# Remote-controlled tracked tool carrier with front broom

**Who needs it**
- Farms, estates and town yards that sweep wet tracks, ramps and dusty yards.
- The operator walks clear of dust, traffic and slopes and steers by radio.

**Work**
- Sweep a strip at least 1.5 m wide, with the broom straight or turned at least 20 degrees to either side.
- Lift the broom at least 250 mm clear of the ground.
- Travel at 6 km/h. Use 10 degree ramps with the tool raised.
- Work two hours at half power, then be working again within ten minutes, far from a mains supply.
- Work in rain and dust, and in air up to 35 °C.

**Size and ground**
- With the broom straight: at most 3.1 m long, 2.4 m wide and 1.2 m high. Carrier alone: at most 1.9 m wide.
- At most 1,300 kg ready to work, for the customer's trailer.
- Mean ground pressure at most 25 kPa; at least 150 mm clear under the body.

**Tools and loads**
- Take our existing front tools: two 22 mm lower pins, 701 mm between their shoulders, and a 20 mm top pin 205 mm above them. Four oil hoses with half-inch ISO 7241-A plugs.
- Change tools without spanners.
- Lift 4,500 N at the lower pins. Carry 130 kg there besides the broom.
- Withstand an 8,000 N recovery pull from behind.

**Safety**
- A stop button or a lost radio signal must stop the machine and hold it, even if its controller has failed.
- 12 V electrics.

**Making and price**
- 30 a year, at a middle price.
- We are a small farm-machinery welding shop. This number doesn't pay for press tools or casting patterns, and welding is by hand.

---

**What the ground and the ramp ask**

I take 1,175 kg ready to work, or 11.5 kN. At 25 kPa that needs 0.46 m² of belt. Two standard 320 mm belts with 1.0 m on the ground give 0.64 m² and 18 kPa. They also set the width: 1,710 mm over the tracks.

The ramp is the harder case. Slowing at 0.3 g down 10 degrees acts on the machine like tan 10° + 0.3/cos 10° = 0.48 g on the level. With a broom far ahead, that decides where the weight goes. The engine stands at the very rear, and the rear wall is 25 mm plate, about 44 kg, which serves as bumper too.

**Power**

The tools already need oil. A battery for two hours at 13 kW holds 26 kWh, and filling it in ten minutes takes over 150 kW, which no field has. So I use a 26 kW petrol engine with a 14 litre tank, a tandem pump for the tracks and a gear pump for the tools.

Each track gets a 470 cm³ wheel motor. At 200 bar and 87% it gives 1,300 N m. The sprocket has 11 teeth at 86 mm pitch, so one turn is 946 mm, and 106 rpm makes 6 km/h on 50 l/min. Both motors at full torque and full speed would want 29 kW, so the operator can have either but not both. The belts slip first anyway: each grips about 4.4 kN, while the motor can pull 8.6 kN.

**Where the sprocket goes**

A sprocket at ground level would put the motor's 242 mm flange about 64 mm above the ground, against the 150 mm asked. I raise the sprocket's centre to 570 mm. The price is a tight run round the rear wheel. At 8.6 kN of belt pull and 110 degrees of wrap, each rear wheel takes 7 kN before any weight. A jammed belt can bring on that pull, although a free one slips first. On a 25 mm axle, 59 mm from the bearing, it makes about 270 MPa, and with the weight on top C45 has little left. The rear axles are therefore 40 mm, at about 67 MPa from the belt alone, with 6208 bearings and welded steel wheels. The other twelve axles are 25 mm with 6205 bearings and turned acetal wheels.

The middle four wheel pairs of each track ride on two bogies that rock 5 degrees, which follows a 22 mm step between neighbouring wheels. The sprocket is three 25 mm laser-cut plates, 75 mm wide in all, so the teeth bear on the whole 64 mm of a lug. The idler is set by a jack screw and clamped. A recoil spring would give under the drive's pull and let the lugs climb the teeth. In exchange, a stone caught in the belt finds nothing that yields. What that does to the belt and the idler's axle must be worked out before release.

**Chassis**

At 30 a year, laser-cut plate, sawn tube and MAG welding are the natural means. Most of the frame is S355; bent covers and brackets are S235. A 4 mm bent tub, a 10 mm deck above its floor and two 12 mm ribs form a shallow box. Each track unit bolts on through two 60 x 60 x 5 outriggers. If one of them carried the whole machine, 11.5 kN at 260 mm gives about 170 MPa in the bare tube, and gussets help at the flange. The tow eye lies level with the deck, so the 8 kN pull runs straight into it, at about 7 MPa beside the hole.

The hood is vacuum-formed ASA, which needs one mould and 3 degrees of draft. Bent steel would screen the radio aerial under it. The hatch is ASA too. Plastic near an exhaust needs care: a steel bulkhead parts the engine bay from tanks, battery and control box, a shield lies over the silencer, and a glass-fibre sleeve covers the tail pipe.

**Lifting the tool**

Two cylinders fed in parallel, one on each lower link, would not keep the links level under an uneven load. One central 63/35 x 200 cylinder pulls up a welded arm instead, whose cross bar lifts both links through adjustable rods. Its rod side has 2,155 mm². At 54 bar on the worst lever, 235 mm, that is 2.7 kN m, and 4,500 N at 590 mm needs 2.66. The relief valve opens at 62 bar, or 3.1 kN m, which leaves about 0.4 for the linkage's own weight and friction.

Each rod pulls 60 mm beside its link. With 2.25 kN at a tool pin the rod carries 5.1 kN, which puts 306 N m across the link's pivot. From that alone a 25 mm pin would see 200 MPa and a 35 mm one sees 73, so the links get 35 mm pins in 40 mm long bushes.

The tool's lower pins drop into open hooks under ball lock pins, with 30 mm of float, so the broom can roll about 2.4 degrees with the road. For sweeping, a float valve opens the lift cylinder to a small accumulator, which carries most of the broom.

**The broom**

Thirty-six bought wafers, 500 mm across, make a 1,710 mm brush. A 200 cm³ orbital motor drives the core directly with 300 N m, or 1.2 kN at the bristle tips. A flange bearing carries the other end. The frame is an 80 x 50 x 6 tube with bent 6 mm side arms.

A 40/22 x 175 cylinder swings the broom 27 degrees each way. A rigid lock would put a kerb's whole blow into the frame, so the holding valve gives way at 100 bar and limits the moment to about 2.4 kN m. The posts' welds then see an estimated 260 MPa. That is the hardest-worked place on the broom, and I want it strain-gauged.

**Hoses, leads and stopping**

The track hoses pass low through the bulkhead, away from the exhaust, and leave through grommets in the tub's sides. Four couplers stand on the left front corner. The swing cylinder's hoses hang in a bight that pays out as it turns.

Two stop relays feed the pump coils, brake valve and ignition in series. The stop button and the receiver each have a contact for each relay's coil. Either one centres the pumps, closes the spring-applied brakes and stops the engine without help from the controller.

**Building and servicing it**

Weldments are bored after welding and coated with their seats masked. The hitch goes on first, then the track units and belts. Battery, cooler, valves and tanks follow. The power pack comes down from above, then bulkhead, frame, panels and hood. The broom is pinned on last. The hatch pulls off after a quarter turn of its handle, and the oil tank has a clean-out lid and a drain plug. Off the machine, the broom stands on its bristles and two pinned legs.

**Check against the brief**

- Size: met. 2,775 mm long, 2,132 wide over the brush motor, about 1,005 high; carrier 1,710 wide.
- Mass: to be weighed. Adding up the pieces gives about 1,130 kg dry and 1,175 filled. By that sum the limit holds.
- Ground pressure and clearance: met, 18 kPa mean and 200 mm. With the broom raised the machine settles up to 2 degrees onto its front wheels, and the pressure there rises. 25 kPa then needs 0.72 m of both belts on the ground, which isn't shown; if less bears, weight must move back.
- Strip and swing: met. 1,710 mm straight and 1,524 at 27 degrees, where the brush no longer covers the full track width.
- Broom lift: met. About 410 mm by the linkage, some 350 after the machine settles.
- Speed: met by the pump flow, 65 l/min at 3,600 rpm against 50, but not at full pull.
- Ramp with the broom raised: to be tested. I estimate tipping at 0.57 g against 0.48, or against 0.28 with the gentler stop below. Both hold only if the dying engine doesn't slow the tracks harder, which is still open.
- Ramp with 130 kg more, raised: missed under full braking, since it tips at about 0.36 g. That load must be carried low and slowly. Before release the pumps must also slow it more gently, at 0.1 g at most even as the engine dies: tan 10° + 0.1/cos 10° = 0.28 g, at the price of slower steering and at least 1.4 m to stop from 6 km/h. Tracks that locked at full speed could pitch it even on the level, so the brake valve's delay must outlast the slowest stop; release waits for full stops on a tether to show both, on the level and down the ramp, with the broom and with the 130 kg raised, and with cold and hot oil. Two things have still to be worked out: how fast a dying engine slows the pumps by itself, whatever their orifices do, and what holds the brakes open once the charge pump has stopped. The model has orifices meant for 0.3 g and a delayed brake valve, but not yet the gentler stop or a delay set to outlast it.
- 130 kg besides the broom, on the level: to be tested. With broom and headstock it takes about 2.0 of the lift's 3.1 kN m, but a 0.3 g stop comes near the 0.36 g, so this too needs the gentler stop.
- Hitch force: not yet shown. Each bar of return pressure costs 0.07 kN m of the 0.4 left. If that, weight and friction add up to more, the relief valve must be set higher.
- Tool pins and couplers: met. The hooks are 22.4 mm wide, with 705 between the links for the 701 mm shoulders; the top pin sits 205 above, and there are four couplers. A bought category 1 implement doesn't fit this mount.
- Tool change without spanners: met, but the broom must be set down on planks at least 30 mm thick. On the bare floor its pins would sit about 23 mm too low to clear the lowered hooks.
- Recovery pull: met, 7 MPa at the eye against 355.
- Two hours at half power: to be tested. At 350 g/kWh, 14 litres last about 2.3 hours. Refuelling takes minutes.
- 35 °C: to be tested. The cooler sheds 6 kW at 46 K, which puts the oil at 81 °C.
- Rain and dust: to be tested.
- Stop and hold: to be tested. The circuit is laid out to do it without the controller.
- 12 V: met by battery, starter, valves, fan and lamps.
- Price: not costed.

design.py (build123d, millimetres) builds the pieces and their assembly, and ends with product, the parts list, where each made piece names the folder of its shop programs. Its other words: bodies: what moves as one, the first standing still; joins: how the copies of a body hold; joints: a tree, each at 0 in the pose drawn; stops: copies that meet at the end of a range; loops: pins that close a linkage; couples: gears, screws, belts and cables; cables: drawn only; order: each copy with the way it comes from, and how far; show: about six seconds of the product at work; yearly: how many are made in a year; spec: the ratings, loads, sizes and flows of such a product; drives: what moves each axis; tools: tool points with their payload. Part 1 of 5:

FILE: design.py
"""Remote-controlled tracked tool carrier with a front broom. It drives toward -y; +x is its left side."""

import math

from build123d import *


SIDES = (-1, 1)  # right, left
CLEAR = {3: 3.4, 4: 4.5, 5: 5.5, 6: 6.6, 8: 9, 10: 11, 12: 13.5, 14: 15.5}  # clearance holes
PITCH = {3: 0.5, 4: 0.7, 5: 0.8, 6: 1, 8: 1.25, 10: 1.5, 12: 1.75, 14: 2}
WELD_GAP = 0.3  # play of a piece that is put through a cut hole and welded
RUN = 0.06  # play of a pin, taken off the pin
END_PLAY = 0.5
LEAD = 1  # lead-in chamfers
KEEPER_D, KEEPER_T = 34, 3  # DIN 440 washer on the ends of pins and axles up to 25
LOCK = {8: (8.7, 13.5, 2.5), 10: (10.7, 16.6, 2.5), 12: (13, 19.5, 2.5), 14: (15.2, 23, 3.4)}  # wedge-lock washer pairs: bore, outside, height
WASHER_T = 2.5  # ISO 7089 M12
END_SCREW, END_TAP, END_DRILL = 10, 21, 27  # tapped hole in pin and axle ends

# Tracks: places are (y, z); offsets count outward from the middle of a belt
TRACK_X = 695
BELT_W, BELT_T, BELT_PITCH = 320, 25, 86
# The tread: rows of four thin cleats, and between them rows of three pairs of short ones
CLEAT_H, CLEAT_T, CLEAT_STEP, CLEAT_DRAFT = 20, 12, 80, 8
LONG_CLEAT, SHORT_CLEAT, CLEAT_PAIR = 40, 25, 38
LUG_W, LUG_L, LUG_TIP, LUG_H, LUG_R = 64, 52, 16, 30, 6  # inner drive lugs: three carry the 4.4 kN that a belt can grip, at 0.5 MPa in their roots
BELT_IN = CLEAT_H + BELT_T
ROAD_D, IDLER_D, SPROCKET_D = 140, 180, 280
WHEEL_IN, WHEEL_OUT, IDLER_OUT = 38, 133, 95
WHEEL_RIM, WHEEL_BOSS_D, WHEEL_EDGE = 22, 32, 4
AXLE_Z = BELT_IN + ROAD_D / 2
SPROCKET, REAR_WHEEL, FRONT_IDLER = (370, 570), (580, BELT_IN + IDLER_D / 2), (-640, 296)  # they span a belt of 41 pitches
NOSE_R = 320  # the stiff belt rises from the ground to the idler in one arc, round the front wheel
NOSE_CENTRE = (-420, BELT_IN + NOSE_R)
FRONT_WHEEL = (-490, AXLE_Z + 10)  # the machine settles on it when the broom is lifted
BOGIES, BOGIE_ARM = [(270, 150), (-205, 150)], 125
BOGIE_DROP = BOGIES[0][1] - AXLE_Z
BOGIE_TOP, BOGIE_HEEL, BOGIE_HEEL_R, BOGIE_BELLY = 34, 140, 10, 40
BOGIE_T = 15  # skid steering bends and twists the beams sideways
BEARING_D, BEARING_OD, BEARING_W = 25, 52, 15  # 6205-2RS
HOUSING_D, HOUSING_L, HOUSING_BORE = 65, 70, 46
AXLE_END, AXLE_SHOULDER_D, SEAT_PRESS, HUB_NIP = 85, 30, 0.01, 0.2
SADDLE = 44  # half width of the ears round a bearing housing
# The rear wheels turn the belt's tight run: 8.6 kN each at full torque, which is 80 MPa in the axle and under half of a bearing's static rating
REAR_BEARING_D, REAR_BEARING_OD, REAR_BEARING_W = 40, 80, 18  # 6208-2RS
REAR_HOUSING_D, REAR_HOUSING_BORE, REAR_SHOULDER_D, REAR_BOSS_D, REAR_SADDLE = 100, 72, 50, 50, 64
REAR_KEEPER_D, REAR_KEEPER_T = 50, 5
REAR_RIM = 20  # each is welded of a rim, a disc and a hub
REAR_DISC_T, REAR_DISC_AT, REAR_HUB_D = 12, 66, 60
# A box beam along the inner face of the web, and a rib from it down to each end wheel, take the side loads of skid steering
TRACK_BEAM_ENDS, TRACK_BEAM_H, TRACK_BEAM_WALL, TRACK_BEAM_MITRE = [(-530, 232), (590, 268)], 50, 4, 20
FRAME_T, TOWER_T, LEG_IN = 10, 15, 85
LEG_T, LEG_W, LEG_TOP_W, LEG_HORN_R, LEG_BOSS_D, LEG_BOSS_L = 25, 38, 52, 1.5, 50, 38  # the struts that carry the bogie pins' outer ends
WEB_FLOOR, WEB_NOSE = 196, -586
WEB_HEEL = 60  # degrees up the rear housing, where the web's rear edge starts: it runs along the belt, clear of the lugs
WEB_TOP = [(555, 345, 20), (505, 400, 30), (300, 410, 60), (190, 500, 30), (-165, 440, 200), (WEB_NOSE, 342, 15)]
WEB_WINDOW = [(500, 308), (460, 362), (320, 367), (320, 308)]
TOWER_R, TOWER_FLOOR, TOWER_FOOT_R = 125, 215, 30
TOWER_WINDOWS = [[(345, 300), (395, 410), (240, 415), (240, 300)], [(120, 295), (90, 470), (-95, 385), (-95, 295)]]
OUTRIGGERS, OUTRIGGER_W, OUTRIGGER_WALL = [(165, 420), (-165, 350)], 60, 5
SPACERS, SPACER_D = [(210, 290), (-181, 255)], 25
FLANGE_W, FLANGE_BOLTS, FLANGE_T = 140, 100, 15
GUSSET_H, GUSSET_TIP = 36, 16  # above and below each outrigger, from its flange to the tower plate
CARRIER_W, CARRIER_HEEL, CARRIER_BOLTS, TENSION_TRAVEL = 90, 225, (85, 145), 30
JACK_Y, JACK_OUT, JACK_LUG, HEEL_BLOCK = -374, 22, (36, 50, 15), (20, 30, 20)
TEETH, SPROCKET_T, TOOTH_R = 11, 25, 6  # three plates side by side, wider than the lugs
# The pockets are wider at the floor than a lug's tip, which swings as it rolls in and out: they clear it by 2 all the way
POCKET_FLOOR, POCKET_DEPTH, POCKET_FLANK, POCKET_R = 38, 34, 11, 10
TOOTH_RING_BORE, DRUM_W, DRUM_WALL = 176, 42, 6
HUB_PILOT, HUB_PCD, HUB_SCREWS = 94, 140, 5  # wheel motor's flange, M14
MOTOR_PILOT, MOTOR_PCD, MOTOR_SCREWS = 172, 210, 6  # wheel motor's mounting face, M12

# Pivots
PIN_D, PIN_HEAD_D, PIN_HEAD_H = 25, 35, 6
LONG_GRIP, SHORT_GRIP, BOGIE_GRIP = 200, 120, TOWER_T + 2 * LEG_IN + LEG_BOSS_L
TUBE_D, TUBE_L, TUBE_BORE = 45, 166, 26
BUSH_OD, BUSH_L, BUSH_FLANGE_D, BUSH_T = 28, 20, 35, 1.5  # flanged wrapped bush 25 x 28
PLATE_T = 15

# Chassis
TUB_HALF, TUB_T, TUB_R, TUB_FLOOR, TUB_TOP, TUB_FRONT, TUB_REAR = 420, 4, 8, 200, 500, -540, 520
TUB_IN = TUB_HALF - TUB_T
WALL_T, WALL_TOP, WALL_HUMP = 6, 675, (130, 810)
WALL_Y = TUB_FRONT - WALL_T
REAR_T = 25  # the rear wall is bumper and counterweight
INTAKE_Z, INTAKE_D, INTAKE_RIM_D = 440, 260, 330  # the engine's blower draws outside air through it
RIB_T, RIB_DEPTH, RIB_UPRIGHT, RIB_SNIPE = 12, 50, 60, 16
DECK_T = 10
DECK_Z = TUB_FLOOR + TUB_T + RIB_DEPTH + DECK_T
DECK_WINDOWS = [(0, 335, 300, 270), (0, -30, 170, 210), (0, -440, 170, 130), (-240, -170, 150, 400), (212, -55, 120, 180)]  # x, y, width, length
MOTOR_HOSES, HOSE_HOLE_D, HOSE_BORE, PLUG_HOLE_D = [(340, 360), (400, 360), (370, 310)], 36, 26, 65
TOW_W, TOW_REACH, TOW_R, TOW_HOLE = 160, 65, 38, 32
TOW_Z = DECK_Z - (DECK_T + PLATE_T) / 2  # the pull goes straight into the deck
POST_W, POST_T, POST_FOOT, POST_BOLTS, CROSS_WALL = 30, 12, 400, (420, 450, 480), 3
POST_X = TUB_IN - POST_T / 2
FRONT_POST, REAR_POST = (TUB_FRONT + POST_W / 2 + 1, 790), (400, 828)  # y, top
FRONT_SCREWS, REAR_SCREWS = (540, 650), (620, 760)
RAIL_W, RAIL_WALL, RAIL_ENDS, RAIL_LIFT = 22, 3, (-545, 430), 15
SKIRT_SCREWS = (-480, -265, -50, 165, 380)

# Panels
PANEL_T, PANEL_R = 2, 2
PANEL_FOOT = TUB_TOP + 2
NOSE_Y, NOSE_HALF, NOSE_FOOT, NOSE_TOP, NOSE_LAP = -785, 270, 380, 792, 676
NOSE_SIDE_Y = NOSE_Y + TUB_HALF - NOSE_HALF
NOSE_MOUTH = [(190, NOSE_FOOT - 10), (190, 630), (110, 722)]
LAMP_ALONG, LAMP_Z, LAMP_SCREWS, LAMP_WIRE_D = 100, 702, 110, 10
COUPLER_X, COUPLER_Y, COUPLER_ZS, COUPLER_HOLE = 385, -725, (495, 535, 575, 615), 22
COUPLER_T, COUPLER_WEB, COUPLER_FOOT, COUPLER_EDGE, COUPLER_SCREW_X = 3, 357, 321, 22, 336
COUPLER_SLOT = (348, 411, 648)  # from x, to x, top: open below, so that the nose lifts off with the oil lines shut
NOSE_SCREW_X, NOSE_SCREW_Z, CORNER_SCREWS, CORNER_SCREW_Z = 208, 610, (57, 167), 634
LOUVRE_YS, LOUVRE_Z, LOUVRE_L, LOUVRE_W, LOUVRE_TILT = range(-60, 161, 27), 675, 95, 10, 55
GAUGE, GAUGE_WINDOW = (44, 556), (70, 44)
GRILLE_XS, GRILLE_Z, GRILLE_L = range(-200, 201, 20), 720, 140
COOLER_SLOTS, OUTLET_SLOTS, VENT_Z, VENT_L = range(-112, 113, 16), range(120, 361, 16), 620, 190  # in the left panel
FUEL_NECK, FUEL_WINDOW = (-330, 645), (92, 76)  # in the left panel
STOP_BUTTON, ISOLATOR, FEED_FUSE, SWITCH_HOLE = (-320, 735), (-320, 620), (-255, 620), 22.5  # x, z
EXHAUST, EXHAUST_D, EXHAUST_HOLE = (275, 745), 34, 56
LAGGING_D, LAGGING_L = 46, 340  # a sleeve on the tail pipe keeps its heat from the plastic hood and hatch

# Hood and hatch, in a frame that lies on the lower edge of the hood's skirt
HOOD_Z, HOOD_TILT, HOOD_WALL = 748, 7, 3.5
HOOD_HALF, HOOD_NOSE, HOOD_TAIL, HOOD_CORNER = 445.3, -840, 560, 1105
HOOD_DRAFT, HOOD_EDGE_R, HOOD_CORNER_R = 3, 12, 30
HOOD_LINE = [(640, 34), (200, 162, 4000), (-250, 268, 450), (-900, 140)]
HOOD_RIDGE, HOOD_FALL = 208, 0.14
HOOD_CROWN = [(x, -HOOD_FALL * (abs(x) - HOOD_RIDGE)) for x in (-508, -HOOD_RIDGE, HOOD_RIDGE, 508)]
VALLEY, VALLEY_FLANK, VALLEY_R = [(-860, 156, 195), (-60, 262, 80)], 0.5, 40  # y, floor, half width
HOOD_LIP, HOOD_CHEEK = 112, (-556, -616)
HOOD_OPENING, OPENING_R = [(50, -478), (120, -380), (296, -380), (296, -30)], 25  # over tanks, filter and pumps
WING_OPENING = (220, 255, 152, 240)  # x, y, width, length: over air filter, plugs and dipstick
HATCH_WALL, NUT_FLANGE, NUT_HOLE = 3.75, 3, 10
STUD_HOLE, STUD_NECK, STUD_COLLAR_T, STUD_THREAD = 18, 7, 1, 9  # the hatch's ball studs push into rubber grommets
SEAL_OUT, SEAL_IN, SEAL_LIP, SEAL_SQUEEZE = 3, 6, 2.5, 0.5  # the bead round the hatch, and how far the hood presses it in
HATCH_EDGE = [(138, -512), (195, -498), (346, -402), (346, 370), (215, 430), (125, 430), (95, 15)]
HATCH_R, POD_R = 15, 20
POD = [(85, -9), (205, 24), (300, 3), (332, -30)]  # the raised wings, across
POD_ENDS = [((265, -432, 224), (0.35, -0.62, 1)), ((265, 388, 99), (0.3, 0.72, 1))]  # a point and the normal of each end ramp
HATCH_SCREWS = [(326, -378), (326, -50), (326, 340)]
HANDLE_Y = -450
LATCH_L, CAM_T, CAM_REACH, SPINDLE = 18, 4, 45, 8  # quarter-turn latch

# Hitch
LINK_PIVOT, TOOL_PIN, ROD_Y = (-600, 240), (-1190, 240), -860
ARM_PIVOT, ARM_NOSE, ARM_PEAK, RAM_PIVOT, TOP_PIN = (-600, 408), (-995, 355), (-772, 536), (-594, 772), (-1200, 445)
CROSS_BAR = (ROD_Y, ARM_PIVOT[1])
LIFT_RANGE = (-5, 35)
HITCH_SPAN, HITCH_PIN_D = 677, 22
# Each link's pivot takes the twist from its lift rod, which pulls beside the link, and the tool's side loads
LINK_PIN_D, LINK_COLLAR_D, LINK_BUSH_L = 35, 50, 40  # wrapped bush 35 x 39 x 40
BOSS_D, BOSS_L, BOSS_BORE = 55, 42, 39
LINK_X = HITCH_SPAN / 2 + END_PLAY + BOSS_L / 2
LINK_END_R, LINK_MID_R = 36, 42
# The tool's pins drop into open hooks. Under the lock pins each can rise by itself, so that the broom rolls 2.4 degrees with the road
HOOK_W, HOOK_FLARE, HOOK_FLOAT, HOOK_TOP, HOOK_PLAY = 22.4, 4, 30, 305, 2
LOCK_PIN_D, LOCK_PIN_HOLE, COTTER_WIRE = 8, 8.2, 4
HOOK_PIN_Z = TOOL_PIN[1] + HITCH_PIN_D / 2 + HOOK_FLOAT + LOCK_PIN_D / 2
COLLAR_D, LINK_PIN_COLLAR, SPIGOT_D, SPIGOT_L = 40, 16.5, 20, 12
STUD_BEVEL = 8  # groove for a rod stud's weld, which fills it and is dressed flush with the cross bar
LUG_X = HITCH_SPAN / 2 - LINK_PIN_COLLAR - PLATE_T / 2
ROD_X, EYE_D, EYE_W, EYE_REACH = 300, 20, 16, 78  # rod ends ISO 12240-4, series E, M20 x 1.5
ROD_PITCH, SLEEVE_D, SLEEVE_L = 1.5, 32, 88
STUD_COLLAR = LINK_X - PLATE_T / 2 - ROD_X - EYE_W / 2 - END_PLAY
BAR_D, BAR_HALF = 40, ROD_X - EYE_W / 2 - END_PLAY - STUD_COLLAR
BRACE_L, BRACE_T, BRACE_TIP, TOP_BRACE, FRONT_BRACE = 115, 10, 3, 52, 78  # flat gussets between the cross bar and each plate of the arm
FORK_X = (SHORT_GRIP - PLATE_T) / 2
CHEEK_X = (LONG_GRIP - PLATE_T) / 2
CHEEK_EDGE = [(-645, TUB_FLOOR, 30), (-650, 408, 60), (-606, 500, 60), (-606, 650, 60), (-632, 730, 60), (-632, WALL_HUMP[1], 30)]
STRAP_T, STRAP_X, STRAP_R, STRAP_L = 12, 38, 26, 125  # top link
STRAP_BLOCK, STRAP_BLOCK_AT = (40, 60), 146  # its rod end screws into this block, and sets the tool's pitch
HEAD_W, HEAD_WALL, HEAD_CAP = 70, 5, 84  # headstock
HEAD_HALF = LUG_X - PLATE_T / 2
KING_Y, KING_TOP, KING_R, KING_HEAD_D, KING_HEAD_H = -1415, 500, 32, 55, 45
KING_FOOT = KING_TOP - LONG_GRIP
MAST_REAR, MAST_FRONT, MAST_CAP_REAR, MAST_WINDOW = -1145, -1365, -1240, (-1295, 360, 80, 60)
MAST_WAIST = (-1180, 365, 40)  # keeps the mast's edge ahead of the top link's straps at full lift
MAST_BOSS_D, MAST_BOSS_L = 40, 33  # inside the mast's plates, they carry the top pin close to the top link's eye
SWING_BASE, SWING_EYE, SWING_Z, SWING_RANGE = (-105, -1250), (-520, -1418), 412, 27  # the cylinder lies low behind the cover
SWING_LUG_W = 72
CLEVIS_PIN_D, CLEVIS_HEAD_D, CLEVIS_W, CLEVIS_R = 20, 30, 44, 24

# Broom
BRUSH_Y, BRUSH_D, RING_COUNT, RING_W, RING_BORE = -1810, 500, 36, 47.5, 125
BRUSH_Z, BRUSH_HALF = BRUSH_D / 2, RING_COUNT * RING_W / 2
COVER_HALF, COVER_T, COVER_R = 900, 2, 3
COVER_LINE = [(-1515, 350), (-1515, 548), (-1860, 548), (-2012, 468), (-2012, 412)]
COVER_TOP = COVER_LINE[1][1]
COVER_SCREWS = [(10, -1565), (-10, -1612), (-10, -1795), (10, -1838)]  # outward from the bow, y
LIP_SCREW_X, LIP_SCREW_Z = 866, 440
END_PROUD, FOOT_SCREWS_X, FOOT_SCREWS_Y = 3, 935, (-1575, -1703, -1831)
BOW_X, BOW_W, BOW_T, BOW_R, BOW_TIP = 515, 50, 8, 12, -1854
ARM_X, ARM_T, ARM_TOP, ARM_FOOT, ARM_REAR, ARM_FRONT = 960, 6, 365, 172, -1460, -1882
ARM_SKID, ARM_WINDOW, LEDGE_REAR = 56, (-1603, 290, 78, 92), -1500
FRONT_EYE_Z, FRONT_EYE_R, FRONT_EYE_HOLE = 392, 32, 34
REAR_EYE_Z, REAR_EYE_R, REAR_EYE_HOLE, REAR_EYE_END = 374, 24, 20, -1545
BEAM_Y, BEAM_Z, BEAM_W, BEAM_H, BEAM_WALL = -1525, 305, 50, 80, 6
STUMP_W, STUMP_XS = 50, (0, 370)  # under the king pin and the relief valve
STUMP_FOOT = BEAM_Z - BEAM_H / 2  # the posts lap the beam's whole height, and are welded to both its corners
STUMP_Y = BEAM_Y + BEAM_W / 2 + STUMP_W / 2
EAR_T, EAR_ZS, EAR_R, EAR_PRONG = 10, (335, 465), 31, 15
SHELF, SHELF_SCREWS = (170, 62), 60
STAND_X, STAND_W, STAND_WALL, STAND_SLEEVE_W, STAND_SLEEVE_WALL = 700, 30, 3, 35, 2  # two legs keep the broom upright when it is taken off
STAND_FOOT, STAND_FOOT_T, STAND_LIFT = 60, 6, 150
STAND_Y = BEAM_Y + BEAM_W / 2 + STAND_SLEEVE_W / 2
CORE_D, CORE_WALL, DRIVE_BAR_D, DRIVE_BARS = 100, 3, 12, 4
DISC_D, DISC_T, PLUG_T, PLUG_PCD, PLUG_SCREWS, DISC_BORE = 240, 6, 12, 74, 3, 52
STUB_D, STUB_L, STUB_SLOT = 40, 150, 44
STUB_BODY_D, STUB_SEAT_L, STUB_TAPER = 45, 68, 4
UCF_BOLTS, UCF_FLANGE, UCF_BOSS_D = 102, 15, 100  # flange bearing UCF208; its boss goes through the arm, and its flat back looks outward
SAE_A_PILOT, SAE_A_BOLTS = 82.55, 106.4  # SAE J744 A flange
DRIVE_HUB_D, DRIVE_HUB_L, DRIVE_BORE, KEY_W, KEY_TOP = 55, 90, 32, 10, 19.3  # DIN 6885 key 10 x 8 x 45

# Power pack, tanks and electrics
CRANK_Y, CRANK_Z, BELL_L, BELL_PCD, PUMP_L = 150, 430, 110, 165, 305
SAE_B_PILOT, SAE_B_BOLTS = 101.6, 146  # SAE J744 B flange
PUMP_Y = CRANK_Y - BELL_L
GEAR_PUMP_Y = PUMP_Y - PUMP_L
MOUNT_H, FOOT_T = 30, 12
ENGINE_FEET = [(s * 205, y) for s in SIDES for y in (195, 455)]
PROP_W, PROP_T, PROP_R, PROP_FOOT, PROP_TOP, PROP_BOLTS = 110, 6, 8, 85, 372, (35, 354)
PROP_MOUNT = (0, GEAR_PUMP_Y - 55)
TANK_X, TANK_Y, TANK_W, TANK_L, TANK_H, TANK_T, TANK_R = -240, -185, 220, 530, 390, 3, 4
TANK_FOOT, TANK_SCREWS, TANK_SET_IN = (200, 75, 6), 150, 8
TANK_Z = DECK_Z + TANK_FOOT[2]
PORT_D, PORT_PITCH, PORT_BOSS_D, PORT_BOSS_L = 33, 2, 50, 18  # ISO 9974 ports M33 x 2
FILLER, FILTER, SENDER = (-215, -85), (-215, -370), (-290, -20)  # x, y on the tank's top
DRAIN, CLEAN_OUT = (-240, -60), (-240, -225)  # x, y in its floor and its top
CLEAN_OUT_D, CLEAN_OUT_BORE, CLEAN_OUT_PCD, CLEAN_OUT_SCREWS = 170, 120, 146, 6
COLLAR_T, GASKET_T, GASKET_SET, TANK_LID_T = 12, 2, 1.6, 4
SIDE_PORTS = [(-110, 315), (30, 315), (-330, 520)]  # y, z: suction of the gear pump and of the charge pump, case drain
FUEL_X, FUEL_Y, FUEL_TANK, FUEL_SCREWS = 260, -316, (216, 224, 325), (250, 120)
BATTERY, BATTERY_AT = (175, 242, 175), (212, -55)
BATTERY_STOP, BATTERY_PLAY = (120, 20, 8), 0.3
CLAMP_W, CLAMP_T, CLAMP_FOOT, CLAMP_SCREW = 40, 2, 32, 20
COOLER_AT, COOLER_FLANGE = (-70, 630), 7
COOLER_T, COOLER_PLATE, COOLER_WINDOW, COOLER_SCREWS, COOLER_TONGUE = 10, (300, 256), (240, 220), (272, 200), (150, 440)
VALVE_AT, VALVE_HOLES, LIFT_PORTS, PORT_HOLE_D = (275, 555), [(180, 555), (290, 572)], [(168, 615), (208, 615)], 26
ACCUMULATOR, ACCUMULATOR_D, ACCUMULATOR_L = (245, 510), 115, 140
BOX_Z, BOX, BOX_WALL, BOX_SCREWS, BOX_BOSS = 650, (220, 150, 52), 3, (212, 172), 8
BOARD, BOARD_T, BOARD_SCREWS, BOARD_PROPS, SUPPLY_SOCKET = (180, 120), 1.6, (170, 110), (50, 76), (72, -47)
RECEIVER_AT, RECEIVER_SCREWS = (-270, 610), 124
LAMP_GROMMETS = [(-355, 648), (290, 655)]
# A bulkhead parts the engine's hot bay from tanks, battery and electrics
BULKHEAD_Y, BULKHEAD_T, BULKHEAD_FOOT, BULKHEAD_TOP, BELL_SLOT = 88, 2, 278, 925, 140
STAY_X, STAY_T, STAY_TOP, STAY_SCREWS = 380, 10, 824, (520, 660, 800)
SHIELD_W, SHIELD_L, SHIELD_Z, SHIELD_FLANGE = 400, 155, 820, 30
HOSE_WAY_X, HOSE_WAY_ZS = 116, (422, 382, 470)  # each track's two mains, then its brake and drain lines: low, and far from the exhaust
FUEL_WAY, ENGINE_WAY, EARTH_WAY, LOOM_WAY = (45, 560), (-45, 560), (190, 490), (-330, 720)


# ---------------------------------------------------------------- drawing aids

def outline(points, r=0):
    """A polygon with round corners; a point's third number is its own radius."""
    with BuildSketch() as shape:
        Polygon(*[p[:2] for p in points], align=None)
        for p in points:
            if radius := (p[2] if len(p) > 2 else r):
                fillet(shape.vertices().sort_by_distance((*p[:2], 0))[0], radius)
    return shape.sketch


def polar(centre, r, degrees):
    return centre[0] + r * math.cos(math.radians(degrees)), centre[1] + r * math.sin(math.radians(degrees))


def ring_of(centre, d, count, start=0):
    return [polar(centre, d / 2, start + 360 * k / count) for k in range(count)]


def corners(centre, w, h):
    return [(centre[0] + i * w / 2, centre[1] + j * h / 2) for i in SIDES for j in SIDES]


def mirrored(half):
    """A whole outline from its half on the +x side."""
    return [*half, *[(-p[0], *p[1:]) for p in reversed(half)]]


def tangent(a, b):
    """The outward normal, in degrees, of the tangent from circle a to circle b, going anticlockwise."""
    return math.degrees(math.atan2(b[1] - a[1], b[0] - a[0]) - math.acos((a[2] - b[2]) / math.dist(a[:2], b[:2])))


def wraps(circles):
    """For circles (x, y, r) listed anticlockwise: each one with the angles at which a band meets and leaves it, and the next."""
    for before, this, after in zip([circles[-1], *circles[:-1]], circles, [*circles[1:], circles[0]]):
        start = tangent(before, this)
        yield this, start, start + (tangent(this, after) - start) % 360, after


def hull(*circles):
    with BuildSketch() as shape:
        with BuildLine():
            for this, start, end, after in wraps(circles):
                ThreePointArc(*[polar(this, this[2], a) for a in (start, (start + end) / 2, end)])
                Line(polar(this, this[2], end), polar(after, after[2], end))
        make_face()
    return shape.sketch


def beside(path, gap):
    """The open polygon that runs a gap to the left of path."""
    normals = [(Vector(b) - Vector(a)).normalized().rotate(Axis.Z, 90) for a, b in zip(path, path[1:])]
    moved = [Vector(p) + (m + n) * (gap / (1 + m.dot(n))) for p, m, n in zip(path, [normals[0], *normals], [*normals, normals[-1]])]
    return [(p.X, p.Y) for p in moved]


def folded(path, t, r):
    """The section of a bent sheet: one face follows path, the metal lies to its left, r is the inside radius."""
    lefts = [(Vector(b) - Vector(a)).cross(Vector(c) - Vector(b)).Z > 0 for a, b, c in zip(path, path[1:], path[2:])]
    near = [(*p, radius) for p, radius in zip(path, [0, *[r + t * left for left in lefts], 0])]
    far = [(*p, radius) for p, radius in zip(beside(path, t), [0, *[r + t * (not left) for left in lefts], 0])]
    return outline(near + far[::-1])


def holes(d, *places):
    with Locations(*places):
        Circle(d / 2, mode=Mode.SUBTRACT)


def rod(d, a, b, mode=Mode.ADD):
    way = Vector(b) - Vector(a)
    add(Solid.make_cylinder(d / 2, way.length, Plane(a, z_dir=way)), mode=mode)


def block(a, b, r=0, mode=Mode.ADD):
    box = Solid.make_box(*[abs(q - p) for p, q in zip(a, b)], Plane(tuple(map(min, a, b))))
    add(box.fillet(r, box.edges()) if r else box, mode=mode)


def drill(d, start, way, depth):
    rod(d, start, Vector(start) + Vector(way).normalized() * depth, Mode.SUBTRACT)


def blind_hole(d, depth, start, way):
    """A drilled hole with the drill's point."""
    drill(d, start, way, depth)
    add(Solid.make_cone(d / 2, 0, 0.3 * d, Plane(Vector(start) + Vector(way) * depth, z_dir=way)), mode=Mode.SUBTRACT)


def end_thread(z, way):
    """The tapped hole for a keeper screw, in the end at z."""
    drill(END_SCREW, (0, 0, z), (0, 0, way), END_TAP)
    blind_hole(END_SCREW - PITCH[END_SCREW], END_DRILL, (0, 0, z), (0, 0, way))


def lathe_section(points):
    """The half section (radius, z) of a turned piece."""
    return Plane.XZ * outline(points)


def box_section(w, h, wall):
    with BuildSketch() as shape:
        RectangleRounded(w, h, 2 * wall)
        RectangleRounded(w - 2 * wall, h - 2 * wall, wall, mode=Mode.SUBTRACT)
    return shape.sketch


def box_tube(w, h, wall, length):
    section = box_section(w, h, wall)
    with BuildPart() as tube:
        extrude(section, length)
    return tube.part


def round_bar(d, length):
    with BuildPart() as bar:
        with BuildSketch():
            Circle(d / 2)
        extrude(amount=length)
    return bar.part


def spot(at, way):
    """A place whose z axis points along way."""
    way = Vector(way).normalized()
    across = Vector(0, 1, 0) if abs(way.X) > 0.9 else Vector(1, 0, 0)
    return Location(Plane(at, x_dir=across - way * across.dot(way), z_dir=way))


# ---------------------------------------------------------------- track units

def outrigger_holes():
    with Locations(*OUTRIGGERS):
        RectangleRounded(OUTRIGGER_W + WELD_GAP, OUTRIGGER_W + WELD_GAP, 2 * OUTRIGGER_WALL, mode=Mode.SUBTRACT)


def make_track_web():
    (rear_y, rear_z), (front_y, front_z) = REAR_WHEEL, FRONT_WHEEL
    underside = [(WEB_NOSE, WEB_FLOOR + SADDLE, 60), (front_y - SADDLE, front_z), (front_y + SADDLE, front_z), (front_y + 2 * SADDLE, WEB_FLOOR, 20),
                 (rear_y - REAR_SADDLE - 30, WEB_FLOOR, 20), (rear_y - REAR_SADDLE, rear_z), REAR_WHEEL, polar(REAR_WHEEL, REAR_SADDLE, WEB_HEEL)]
    with BuildPart() as web:
        with BuildSketch(Plane.YZ):
            add(outline(WEB_TOP + underside))
            holes(HOUSING_D + WELD_GAP, FRONT_WHEEL)
            holes(REAR_HOUSING_D + WELD_GAP, REAR_WHEEL)
            outrigger_holes()
            add(outline(WEB_WINDOW, 20), mode=Mode.SUBTRACT)
            with Locations(*[(FRONT_IDLER[0] + y, FRONT_IDLER[1]) for y in CARRIER_BOLTS]):
                SlotCenterToCenter(TENSION_TRAVEL, CLEAR[12], mode=Mode.SUBTRACT)
        extrude(amount=FRAME_T / 2, both=True)
    return web.part


TRACK_BEAM_W, TRACK_BEAM_L = LEG_IN - FRAME_T / 2, round(math.dist(*TRACK_BEAM_ENDS))


def make_track_beam():
    """Its rear end is mitred along the belt, clear of the lugs."""
    blank = box_tube(TRACK_BEAM_W, TRACK_BEAM_H, TRACK_BEAM_WALL, TRACK_BEAM_L)
    with BuildPart() as beam:
        add(blank)
        split(bisect_by=Plane((0, TRACK_BEAM_H / 2, TRACK_BEAM_L)).rotated((TRACK_BEAM_MITRE, 0, 0)), keep=Keep.BOTTOM)
    return beam.part


def wheel_rib(axle, wheel_d, housing_d):
    """From a bearing housing up to the track beam; its origin is on the axle, at the web's face, and it widens above the wheel."""
    (y0, z0), (y1, z1) = TRACK_BEAM_ENDS
    top = round(z0 + (z1 - z0) * (axle[0] - TOWER_T / 2 - y0) / (y1 - y0) - TRACK_BEAM_H / 2 - axle[1], 1) - 0.1
    reach, knee = (HOUSING_L - FRAME_T) / 2 - 2, wheel_d / 2 + 3
    with BuildPart() as rib:
        with BuildSketch():
            add(outline([(0, housing_d / 2), (reach, housing_d / 2), (reach, knee, 3), (TRACK_BEAM_W - 10, top - 4), (TRACK_BEAM_W - 10, top), (0, top)]))
        extrude(amount=TOWER_T / 2, both=True)
    return rib.part


def make_front_wheel_rib():
    return wheel_rib(FRONT_WHEEL, ROAD_D, HOUSING_D)


def make_rear_wheel_rib():
    return wheel_rib(REAR_WHEEL, IDLER_D, REAR_HOUSING_D)


def make_tower_plate():
    """Carries the wheel motor and the inner ends of both bogie pins"""
    (rear_y, _), (front_y, _) = BOGIES
    with BuildPart() as plate:
        with BuildSketch(Plane.YZ):
            add(hull((*SPROCKET, TOWER_R), (*OUTRIGGERS[1], 2 * TOWER_FOOT_R), (front_y, TOWER_FLOOR + TOWER_FOOT_R, TOWER_FOOT_R), (rear_y + 2 * TOWER_FOOT_R, TOWER_FLOOR + TOWER_FOOT_R, TOWER_FOOT_R)))
            for y, z in BOGIES:
                add(hull((y, z, TOWER_FOOT_R), (y, TOWER_FLOOR + 2 * TOWER_FOOT_R, TOWER_FOOT_R)))
            holes(PIN_D, *BOGIES)
            holes(MOTOR_PILOT + WELD_GAP, SPROCKET)
            holes(CLEAR[12], *ring_of(SPROCKET, MOTOR_PCD, MOTOR_SCREWS))
            outrigger_holes()
            for window in TOWER_WINDOWS:
                add(outline(window, 20), mode=Mode.SUBTRACT)
        extrude(amount=TOWER_T / 2, both=True)
    return plate.part


def leg(bogie, outrigger):
    """A strut that closes the end of an outrigger, and is saddled on the boss of a bogie's pin."""
    (y, z), half = outrigger, LEG_TOP_W / 2
    lean = math.degrees(math.atan2(z - half - bogie[1], y - bogie[0]))
    rear, front = [polar(bogie, LEG_W / 2, lean + s * 90) for s in SIDES]
    with BuildPart() as strut:
        with BuildSketch(Plane.YZ) as side:
            add(outline([rear, (y + half, z - half, 60), (y + half, z + half, 6), (y - half, z + half, 6), (y - half, z - half, 60), front]))
            holes(LEG_BOSS_D + WELD_GAP, bogie)
            fillet(side.vertices().sort_by_distance((*bogie, 0))[:2], LEG_HORN_R)
        extrude(amount=LEG_T / 2, both=True)
    return strut.part


def make_rear_leg():
    return leg(BOGIES[0], OUTRIGGERS[0])


def make_front_leg():
    return leg(BOGIES[1], OUTRIGGERS[1])


def make_leg_spacer():
    return round_bar(SPACER_D, LEG_IN - FRAME_T / 2)


def make_outrigger():
    return box_tube(OUTRIGGER_W, OUTRIGGER_W, OUTRIGGER_WALL, TRACK_X + LEG_IN - TUB_HALF - FLANGE_T)


def make_outrigger_flange():
    with BuildPart() as flange:
        with BuildSketch():
            RectangleRounded(FLANGE_W, FLANGE_W, 15)
            holes(CLEAR[12], *corners((0, 0), FLANGE_BOLTS, FLANGE_BOLTS))
            Circle(10, mode=Mode.SUBTRACT)  # vents the tube
        extrude(amount=FLANGE_T)
    return flange.part


def make_outrigger_gusset():
    length, foot = TRACK_X - LEG_IN - TOWER_T - TUB_HALF - FLANGE_T, OUTRIGGER_W / 2
    with BuildPart() as gusset:
        with BuildSketch(Plane.YZ):
            Polygon((foot, 0), (foot + GUSSET_H, 0), (foot + GUSSET_H, 10), (foot + GUSSET_TIP, length), (foot, length), align=None)
        extrude(amount=FRAME_T / 2, both=True)
    return gusset.part


def make_bogie_beam():
    """Its heels meet the web's lower edge as stops."""
    end = BOGIE_ARM + SADDLE
    half = [(BOGIE_BELLY, -BOGIE_BELLY, 30), (BOGIE_ARM - SADDLE - 10, -BOGIE_DROP, 30), (end, -BOGIE_DROP), (end, 0, 20), (BOGIE_HEEL, BOGIE_TOP, BOGIE_HEEL_R)]
    with BuildPart() as beam:
        with BuildSketch(Plane.YZ):
            add(outline(mirrored(half)))
            holes(TUBE_D + WELD_GAP, (0, 0))
            holes(HOUSING_D + WELD_GAP, *[(s * BOGIE_ARM, -BOGIE_DROP) for s in SIDES])
        extrude(amount=BOGIE_T / 2, both=True)
    return beam.part


def make_idler_carrier():
    """Slides on the web, pushed by the jack screw, and is then clamped: a spring here would give under the drive's pull, and let the lugs climb the teeth."""
    half = CARRIER_W / 2
    with BuildPart() as carrier:
        with BuildSketch(Plane.YZ.offset(FRAME_T / 2)):
            add(hull((0, 0, half), (CARRIER_HEEL - 10, 10 - half, 10), (CARRIER_HEEL - 10, half - 10, 10)))
            holes(HOUSING_D + WELD_GAP, (0, 0))
            holes(CLEAR[12], *[(y, 0) for y in CARRIER_BOLTS])
        extrude(amount=FRAME_T)
    return carrier.part


def make_carrier_heel():
    """The jack screw bears on it."""
    with BuildPart() as heel:
        with BuildSketch():
            Rectangle(*HEEL_BLOCK[:2], align=(Align.MIN, Align.CENTER))
        extrude(amount=-HEEL_BLOCK[2])
    return heel.part


def make_jack_lug():
    reach, width, thickness = JACK_LUG
    with BuildPart() as lug:
        with BuildSketch():
            add(outline([(0, -width / 2), (reach, -width / 2, 10), (reach, width / 2, 10), (0, width / 2)]))
            holes(12, (JACK_OUT - FRAME_T / 2, 0))
        extrude(amount=thickness / 2, both=True)
    return lug.part


def sleeve_section(d, length, bore, seat=None, seat_l=0, edge=LEAD):
    """Outside and inside, each from the +z end to the middle, of a sleeve that is the same at both ends."""
    end, mouth = length / 2, (seat or bore) / 2
    steps = [(mouth, end - seat_l), (bore / 2, end - seat_l)] if seat else []
    return [(d / 2 - edge, end), (d / 2, end - edge)], [(mouth + LEAD / 2, end), (mouth, end - LEAD / 2), *steps]


def sleeve(outside, inside):
    half = inside[::-1] + outside
    with BuildPart() as piece:
        revolve(lathe_section(half + [(r, -z) for r, z in reversed(half)]), Axis.Z)
    return piece.part


HOUSING_SECTION = sleeve_section(HOUSING_D, HOUSING_L, HOUSING_BORE, BEARING_OD - SEAT_PRESS, BEARING_W)
REAR_HOUSING_SECTION = sleeve_section(REAR_HOUSING_D, HOUSING_L, REAR_HOUSING_BORE, REAR_BEARING_OD - SEAT_PRESS, REAR_BEARING_W)
TUBE_SECTION = sleeve_section(TUBE_D, TUBE_L, TUBE_BORE, BUSH_OD, BUSH_L + 1)
BOSS_SECTION = sleeve_section(BOSS_D, BOSS_L, BOSS_BORE)
LEG_BOSS_SECTION = sleeve_section(LEG_BOSS_D, LEG_BOSS_L, PIN_D)
MAST_BOSS_SECTION = sleeve_section(MAST_BOSS_D, MAST_BOSS_L, EYE_D)
ROD_SLEEVE_SECTION = sleeve_section(SLEEVE_D, SLEEVE_L, EYE_D)
PORT_SECTION = sleeve_section(PORT_BOSS_D, PORT_BOSS_L, PORT_D)


def make_bearing_housing():
    return sleeve(*HOUSING_SECTION)


def make_rear_housing():
    return sleeve(*REAR_HOUSING_SECTION)


def make_leg_boss():
    return sleeve(*LEG_BOSS_SECTION)


def make_pivot_tube():
    return sleeve(*TUBE_SECTION)


AXLE_TIP = AXLE_END - HUB_NIP


def axle_section(d, bearing_w, shoulder_d):
    wheel_r, bearing_r, shoulder = (d - RUN) / 2, (d + SEAT_PRESS) / 2, HOUSING_L / 2 - bearing_w
    return [(wheel_r - LEAD, AXLE_TIP), (wheel_r, AXLE_TIP - LEAD), (wheel_r, HOUSING_L / 2 + 1), (bearing_r, HOUSING_L / 2), (bearing_r, shoulder), (shoulder_d / 2, shoulder)]


AXLE_SECTION = axle_section(BEARING_D, BEARING_W, AXLE_SHOULDER_D)
REAR_AXLE_SECTION = axle_section(REAR_BEARING_D, REAR_BEARING_W, REAR_SHOULDER_D)


def live_axle(section):
    half = [(0, AXLE_TIP), *section]
    with BuildPart() as axle:
        revolve(lathe_section(half + [(r, -z) for r, z in reversed(half)]), Axis.Z)
        for s in SIDES:
            end_thread(s * AXLE_TIP, -s)
    return axle.part


def make_axle():
    return live_axle(AXLE_SECTION)


def make_rear_axle():
    return live_axle(REAR_AXLE_SECTION)


def wheel_section(d, face):
    """Hub side, outer side and cup of a wheel; z counts from the middle of the belt."""
    r, cup, bore, hub = d / 2, d / 2 - WHEEL_RIM, BEARING_D / 2, HOUSING_L / 2
    back = [(WHEEL_BOSS_D / 2, hub), (WHEEL_BOSS_D / 2, WHEEL_IN), (r - WHEEL_EDGE, WHEEL_IN), (r, WHEEL_IN + WHEEL_EDGE)]
    front = [(r - WHEEL_EDGE, face), (r, face - WHEEL_EDGE)]
    return back, front, [(cup + 2, face), (cup, face - 2), (cup, AXLE_END), (bore, AXLE_END)], [(bore + LEAD / 2, hub), (bore, hub + LEAD / 2)]


def wheel(back, front, cup, mouth):
    with BuildPart() as piece:
        revolve(lathe_section(back + front[::-1] + cup + mouth[::-1]), Axis.Z)
    return piece.part


def make_road_wheel():
    return wheel(*wheel_section(ROAD_D, WHEEL_OUT))


def make_front_idler():
    return wheel(*wheel_section(IDLER_D, IDLER_OUT))


REAR_RIM_L, REAR_RIM_BORE, REAR_HUB_L = WHEEL_OUT - WHEEL_IN, IDLER_D - 2 * REAR_RIM, AXLE_END - HOUSING_L / 2
REAR_RIM_SECTION = sleeve_section(IDLER_D, REAR_RIM_L, REAR_RIM_BORE, edge=WHEEL_EDGE)
REAR_HUB_SECTION = sleeve_section(REAR_HUB_D, REAR_HUB_L, REAR_BEARING_D, edge=(REAR_HUB_D - REAR_BOSS_D) / 2)  # its face meets the inner ring only


def make_rear_wheel():
    """The rim, on which the belt runs."""
    return sleeve(*REAR_RIM_SECTION)


def make_rear_wheel_disc():
    with BuildPart() as disc:
        with BuildSketch():
            Circle((REAR_RIM_BORE - WELD_GAP) / 2)
            holes(REAR_HUB_D + WELD_GAP, (0, 0))
        extrude(amount=REAR_DISC_T)
    return disc.part


def make_rear_wheel_hub():
    return sleeve(*REAR_HUB_SECTION)


def make_rear_keeper():
    with BuildPart() as keeper_plate:
        with BuildSketch():
            Circle(REAR_KEEPER_D / 2)
            holes(CLEAR[END_SCREW], (0, 0))
        extrude(amount=REAR_KEEPER_T)
    return keeper_plate.part


def toothed_wheel():
    """The belt lies on the teeth, and its lugs in the pockets between them."""
    rim = SPROCKET_D / 2
    floor, root = rim - POCKET_DEPTH, POCKET_FLOOR / 2
    mouth = root + 2 * POCKET_DEPTH * math.tan(math.radians(POCKET_FLANK))
    pocket = outline([(floor, -root, POCKET_R), (rim + POCKET_DEPTH, -mouth), (rim + POCKET_DEPTH, mouth), (floor, root, POCKET_R)])
    with BuildSketch() as teeth:
        Circle(rim)
        with PolarLocations(0, TEETH):
            add(pocket, mode=Mode.SUBTRACT)
        fillet([corner for corner in teeth.vertices() if Vector(corner).length > rim - 0.01], TOOTH_R)
    return teeth.sketch


def make_sprocket():
    teeth = toothed_wheel()
    with BuildPart() as sprocket:
        with BuildSketch(Plane.YZ):
            add(teeth)
            holes(HUB_PILOT + WELD_GAP, (0, 0))
            holes(CLEAR[14], *ring_of((0, 0), HUB_PCD, HUB_SCREWS))
        extrude(amount=SPROCKET_T / 2, both=True)
    return sprocket.part


def make_tooth_ring():
    """One on each side of the sprocket, so that the teeth bear on the whole width of a lug."""
    teeth = toothed_wheel()
    with BuildPart() as ring:
        with BuildSketch(Plane.YZ):
            add(teeth)
            holes(TOOTH_RING_BORE, (0, 0))
        extrude(amount=SPROCKET_T / 2, both=True)
    return ring.part


def make_sprocket_drum():
    """Carries the belt beside the teeth, and guides its lugs."""
    with BuildPart() as drum:
        with BuildSketch():
            Circle(SPROCKET_D / 2)
            Circle(SPROCKET_D / 2 - DRUM_WALL, mode=Mode.SUBTRACT)
        extrude(amount=DRUM_W)
    return drum.part


# ---------------------------------------------------------------- pins

def pin_section(d, grip, head_d=PIN_HEAD_D, head_h=PIN_HEAD_H):
    """Shank from its tip, and head from its top; the head bears at z = 0."""
    r, tip = (d - RUN) / 2, -grip - END_PLAY
    return [(r - LEAD, tip), (r, tip + LEAD), (r, 0), (head_d / 2, 0)], [(head_d / 2 - head_h / 6, head_h), (head_d / 2, head_h * 5 / 6)]


def pin(shank, head):
    with BuildPart() as piece:
        revolve(lathe_section([(0, shank[0][1]), *shank, *head[::-1], (0, head[0][1])]), Axis.Z)
        end_thread(shank[0][1], 1)
    return piece.part


def stud_section(d, width, collar, collar_d=COLLAR_D, bevel=0):
    """A welded stud: journal from its tip, and spigot from its end; the collar stands on z = 0."""
    r, tip = (d - RUN) / 2, collar + width + 2 * END_PLAY
    spigot, rim = (SPIGOT_D - RUN) / 2, collar_d / 2
    seat = [(rim - bevel, 0), (rim, bevel)] if bevel else [(rim, 0)]
    return ([(r - LEAD, tip), (r, tip - LEAD), (r, collar), (rim - LEAD, collar), (rim, collar - LEAD)],
            [(spigot - LEAD, -SPIGOT_L), (spigot, LEAD - SPIGOT_L), (spigot, 0), *seat])


def stud(journal, spigot):
    with BuildPart() as piece:
        revolve(lathe_section([(0, journal[0][1]), *journal, *spigot[::-1], (0, -SPIGOT_L)]), Axis.Z)
        end_thread(journal[0][1], -1)
    return piece.part


BOGIE_PIN = pin_section(PIN_D, BOGIE_GRIP)
LONG_PIN = pin_section(PIN_D, LONG_GRIP)
SHORT_PIN = pin_section(PIN_D, SHORT_GRIP)
KING_PIN = pin_section(PIN_D, LONG_GRIP, KING_HEAD_D, KING_HEAD_H)
CLEVIS_PIN = pin_section(CLEVIS_PIN_D, CLEVIS_W, CLEVIS_HEAD_D)
LINK_PIN = stud_section(LINK_PIN_D, BOSS_L, LINK_PIN_COLLAR, LINK_COLLAR_D)
TOOL_STUD = stud_section(HITCH_PIN_D, PLATE_T + 2 * (HOOK_PLAY - END_PLAY), LINK_X - LUG_X - PLATE_T - HOOK_PLAY)
ROD_STUD = stud_section(EYE_D, EYE_W, STUD_COLLAR, bevel=STUD_BEVEL)


def make_bogie_pin():
    return pin(*BOGIE_PIN)


def make_long_pin():
    return pin(*LONG_PIN)


def make_short_pin():
    return pin(*SHORT_PIN)


def make_king_pin():
    return pin(*KING_PIN)


def make_clevis_pin():
    return pin(*CLEVIS_PIN)


def make_link_pin():
    return stud(*LINK_PIN)


def make_tool_pin():
    return stud(*TOOL_STUD)


def make_rod_stud():
    return stud(*ROD_STUD)

# ---------------------------------------------------------------- chassis

FLANGE_HOLES = [p for centre in OUTRIGGERS for p in corners(centre, FLANGE_BOLTS, FLANGE_BOLTS)]
POST_HOLES = [(y, z) for y, _ in (FRONT_POST, REAR_POST) for z in POST_BOLTS]
TANK_FEET_Y = [TANK_Y + s * TANK_L / 2 for s in SIDES]
TANK_HOLES = corners((TANK_X, TANK_Y), TANK_SCREWS, TANK_L + TANK_FOOT[1] / 2)
FUEL_HOLES = corners((FUEL_X, FUEL_Y), *FUEL_SCREWS)
CLAMP_HOLES = [(BATTERY_AT[0] + s * (BATTERY[0] / 2 + CLAMP_SCREW), BATTERY_AT[1]) for s in SIDES]
COUPLER_SCREWS = [(COUPLER_SCREW_X, z) for z in (COUPLER_ZS[0], COUPLER_ZS[-1])]
BOX_HOLES = corners((0, BOX_Z), *BOX_SCREWS)
RECEIVER_HOLES = [(RECEIVER_AT[0] + s * RECEIVER_SCREWS / 2, RECEIVER_AT[1]) for s in SIDES]
COOLER_HOLES = corners(COOLER_AT, *COOLER_SCREWS)
STAY_HOLES = [(s * STAY_X, z) for s in SIDES for z in STAY_SCREWS]
BULKHEAD_WAYS = [*[(s * HOSE_WAY_X, z) for s in SIDES for z in HOSE_WAY_ZS], FUEL_WAY, ENGINE_WAY, EARTH_WAY, LOOM_WAY]
VALVE_PORTS = [*[(COUPLER_X, z) for z in COUPLER_ZS], *LIFT_PORTS, ACCUMULATOR]


def make_tub():
    section = Plane.XZ.offset(-TUB_REAR) * folded([(-TUB_HALF, TUB_TOP), (-TUB_HALF, TUB_FLOOR), (TUB_HALF, TUB_FLOOR), (TUB_HALF, TUB_TOP)], TUB_T, TUB_R)
    with BuildPart() as tub:
        extrude(section, TUB_REAR - TUB_FRONT, dir=(0, -1, 0))
        with BuildSketch(Plane.YZ):
            for d, places in ((CLEAR[12], FLANGE_HOLES), (CLEAR[6], POST_HOLES), (HOSE_HOLE_D, MOTOR_HOSES)):
                with Locations(*places):
                    Circle(d / 2)
        extrude(amount=TUB_HALF, both=True, mode=Mode.SUBTRACT)
        with BuildSketch(Plane.XY.offset(TUB_FLOOR)):
            with Locations(*[window[:2] for window in DECK_WINDOWS[:3]]):  # drains
                Circle(HOSE_HOLE_D / 2)
            with Locations(DRAIN):
                Circle(PLUG_HOLE_D / 2)
        extrude(amount=TUB_T, mode=Mode.SUBTRACT)
    return tub.part


def make_front_wall():
    hump, top = WALL_HUMP
    half = [(TUB_HALF, TUB_FLOOR, TUB_R + TUB_T), (TUB_HALF, TUB_TOP), (TUB_IN - 2, TUB_TOP), (TUB_IN - 2, WALL_TOP, 5), (hump + top - WALL_TOP, WALL_TOP, 20), (hump, top + 6, 20)]
    with BuildPart() as wall:
        with BuildSketch(Plane.XZ):
            add(outline(mirrored(half)))
            holes(PORT_HOLE_D, *VALVE_PORTS, *LAMP_GROMMETS)
            holes(CLEAR[10], *VALVE_HOLES)
            holes(CLEAR[8], *COUPLER_SCREWS)
            holes(6, *BOX_HOLES, *RECEIVER_HOLES)
        extrude(amount=WALL_T)
    return wall.part


def make_rear_wall():
    with BuildPart() as wall:
        with BuildSketch(Plane.XZ):
            add(outline(mirrored([(TUB_HALF, TUB_FLOOR, TUB_R + TUB_T), (TUB_HALF, TUB_TOP)])))
            with Locations((0, INTAKE_Z)):
                Circle(INTAKE_RIM_D / 2)
            holes(INTAKE_D, (0, INTAKE_Z))
        extrude(amount=REAR_T)
    return wall.part


def make_rib():
    """Takes the outriggers' moment across the tub"""
    floor, inner = TUB_FLOOR + TUB_T, TUB_IN - RIB_UPRIGHT
    half = [(TUB_IN - RIB_SNIPE, floor), (TUB_IN, floor + RIB_SNIPE), (TUB_IN, TUB_TOP - 5), (inner + 30, TUB_TOP - 5, 5), (inner, TUB_TOP - 60, 30), (inner, floor + RIB_DEPTH, 5)]
    with BuildPart() as rib:
        with BuildSketch(Plane.XZ):
            add(outline(mirrored(half)))
        extrude(amount=RIB_T / 2, both=True)
    return rib.part


def make_doubler():
    """Leads the pull of two flange bolts into a rib"""
    with BuildPart() as doubler:
        with BuildSketch():
            add(outline([(RIB_T / 2, -FLANGE_W / 2), (FLANGE_W / 2, -FLANGE_W / 2, 15), (FLANGE_W / 2, FLANGE_W / 2, 15), (RIB_T / 2, FLANGE_W / 2)]))
            holes(CLEAR[12], *[(FLANGE_BOLTS / 2, s * FLANGE_BOLTS / 2) for s in SIDES])
        extrude(amount=PLATE_T)
    return doubler.part


def make_deck():
    """With the tub's floor it makes a box that takes the moments of hitch and outriggers."""
    with BuildPart() as deck:
        with BuildSketch():
            add(outline(mirrored([(TUB_IN, TUB_FRONT), (TUB_IN, TUB_REAR)])))
            with Locations(*[(s * TUB_IN, y) for s in SIDES for y, _ in OUTRIGGERS]):
                Rectangle(2 * (RIB_UPRIGHT + 6), RIB_T + 2 * WELD_GAP, mode=Mode.SUBTRACT)
            for x, y, width, length in DECK_WINDOWS:
                with Locations((x, y)):
                    RectangleRounded(width, length, 25, mode=Mode.SUBTRACT)
            holes(10, *ENGINE_FEET, PROP_MOUNT)
            holes(8, *TANK_HOLES, *FUEL_HOLES, *CLAMP_HOLES)
        extrude(amount=-DECK_T)
    return deck.part


def make_cheek():
    """Carries the pins of the lift arm and the lift cylinder."""
    with BuildPart() as cheek:
        with BuildSketch(Plane.YZ):
            add(outline([(WALL_Y, CHEEK_EDGE[0][1]), *CHEEK_EDGE, (WALL_Y, WALL_HUMP[1])]))
            holes(PIN_D, ARM_PIVOT, RAM_PIVOT)
        extrude(amount=PLATE_T / 2, both=True)
    return cheek.part


def make_link_lug():
    y, z = LINK_PIVOT
    with BuildPart() as lug:
        with BuildSketch(Plane.YZ):
            add(outline([(WALL_Y, z - 32), (y - 32, z - 32, 25), (y - 32, z + 32, 25), (WALL_Y, z + 110)]))
            holes(SPIGOT_D + WELD_GAP, LINK_PIVOT)
        extrude(amount=PLATE_T / 2, both=True)
    return lug.part


def make_tow_eye():
    with BuildPart() as eye:
        with BuildSketch():
            add(outline(mirrored([(TOW_W / 2, 0), (TOW_R, TOW_REACH + TOW_R, 25)])))
            holes(TOW_HOLE, (0, TOW_REACH))
        extrude(amount=PLATE_T)
    return eye.part


def make_cooler_plate():
    (width, height), (tongue, foot), (y, z) = COOLER_PLATE, COOLER_TONGUE, COOLER_AT
    half = [(tongue / 2, foot, 10), (tongue / 2, z - height / 2, 10), (width / 2, z - height / 2, 10), (width / 2, z + height / 2, 10)]
    with BuildPart() as plate:
        with BuildSketch(Plane.YZ):
            with Locations((y, 0)):
                add(outline(mirrored(half)))
            with Locations(COOLER_AT):
                RectangleRounded(*COOLER_WINDOW, 10, mode=Mode.SUBTRACT)
            holes(8, *COOLER_HOLES)
        extrude(amount=-COOLER_T)
    return plate.part


def make_bulkhead_stay():
    with BuildPart() as stay:
        with BuildSketch():
            Rectangle(POST_W, STAY_T)
        extrude(amount=STAY_TOP - DECK_Z)
        for z in STAY_SCREWS:
            drill(6, (0, STAY_T / 2, z - DECK_Z), (0, -1, 0), STAY_T)
    return stay.part


def make_bulkhead():
    """Its top follows the hood, and its slot drops over the bell housing."""
    half = TUB_IN - 2
    with BuildPart() as bulkhead:
        with BuildSketch(Plane.XZ):
            add(outline(mirrored([(half, BULKHEAD_FOOT), (half, BULKHEAD_TOP - round(HOOD_FALL * (half - HOOD_RIDGE))), (HOOD_RIDGE, BULKHEAD_TOP)]), 8))
            with Locations((0, BULKHEAD_FOOT)):
                SlotCenterToCenter(2 * (CRANK_Z - BULKHEAD_FOOT), BELL_SLOT, rotation=90, mode=Mode.SUBTRACT)
            holes(HOSE_HOLE_D, *BULKHEAD_WAYS)
            holes(CLEAR[6], *STAY_HOLES)
        extrude(amount=-BULKHEAD_T)
    return bulkhead.part


def make_heat_shield():
    """A roof over the silencer, under the plastic hood."""
    section = Plane.YZ * folded([(0, SHIELD_Z + SHIELD_FLANGE), (0, SHIELD_Z), (SHIELD_L, SHIELD_Z)], BULKHEAD_T, PANEL_R)
    with BuildPart() as shield:
        extrude(section, SHIELD_W / 2, both=True)
    return shield.part


def post(top, screws):
    """Upright of the upper frame: flat bar, with the threads for tub and panels."""
    with BuildPart() as bar:
        with BuildSketch():
            Rectangle(POST_T, POST_W)
        extrude(amount=top - POST_FOOT)
        for z in (*POST_BOLTS, *screws):
            drill(6, (POST_T / 2, 0, z - POST_FOOT), (-1, 0, 0), POST_T)
    return bar.part


def make_front_post():
    return post(FRONT_POST[1], FRONT_SCREWS)


def make_rear_post():
    return post(REAR_POST[1], REAR_SCREWS)


def make_cross_rail():
    return box_tube(POST_W, POST_W, CROSS_WALL, 2 * POST_X - POST_T)


def make_hood_rail():
    section = Pos(0, 0, RAIL_ENDS[0]) * box_section(RAIL_W, RAIL_W, RAIL_WALL)
    with BuildPart() as rail:
        extrude(section, RAIL_ENDS[1] - RAIL_ENDS[0])
        for along in SKIRT_SCREWS:
            drill(NUT_HOLE, (RAIL_W / 2, 0, along), (-1, 0, 0), RAIL_WALL)
    return rail.part


# ---------------------------------------------------------------- panels, hood and hatch

HOOD_PLACE = Location((0, 0, HOOD_Z), (HOOD_TILT, 0, 0))
FRONT_HOLES = [(FRONT_POST[0], z) for z in FRONT_SCREWS]
REAR_HOLES = [(REAR_POST[0], z) for z in REAR_SCREWS]


def panel_top(y):
    """The panels end just under the hood rail."""
    return HOOD_Z + 3 + y * math.tan(math.radians(HOOD_TILT))


def corner_spot(s, along, z, out=0):
    """A place on a slanted corner of the nose, counted from its front edge; its z axis points outward."""
    way, run = Vector(s, -1, 0).normalized(), Vector(s, 1, 0).normalized()
    return spot(Vector(s * NOSE_HALF, NOSE_Y, z) + run * along + way * out, way)


NOSE_SEATS = [*[spot((s * NOSE_SCREW_X, NOSE_Y, NOSE_SCREW_Z), (0, -1, 0)) for s in SIDES], *[corner_spot(-1, along, CORNER_SCREW_Z) for along in CORNER_SCREWS],
              corner_spot(1, CORNER_SCREWS[0], CORNER_SCREW_Z)]  # their screws hold the clips of leads and hoses


def side_blank():
    front, rear = TUB_FRONT + 2, REAR_POST[0] + POST_W / 2
    with BuildSketch() as blank:
        add(outline([(front, PANEL_FOOT), (rear, PANEL_FOOT), (rear, panel_top(rear)), (front, panel_top(front))], 3))
        holes(CLEAR[6], *FRONT_HOLES, *REAR_HOLES)
    return blank.sketch


def make_left_panel():
    """Lets out the air of the oil cooler and of the engine, and the fuel tank's neck"""
    blank = side_blank()
    with BuildPart() as panel:
        with BuildSketch(Plane.YZ):
            add(blank)
            with Locations(*[(COOLER_AT[0] + y, VENT_Z) for y in COOLER_SLOTS], *[(y, VENT_Z) for y in OUTLET_SLOTS]):
                SlotOverall(VENT_L, LOUVRE_W, rotation=90, mode=Mode.SUBTRACT)
            with Locations(FUEL_NECK):
                SlotOverall(*FUEL_WINDOW, rotation=90, mode=Mode.SUBTRACT)
        extrude(amount=PANEL_T / 2, both=True)
    return panel.part
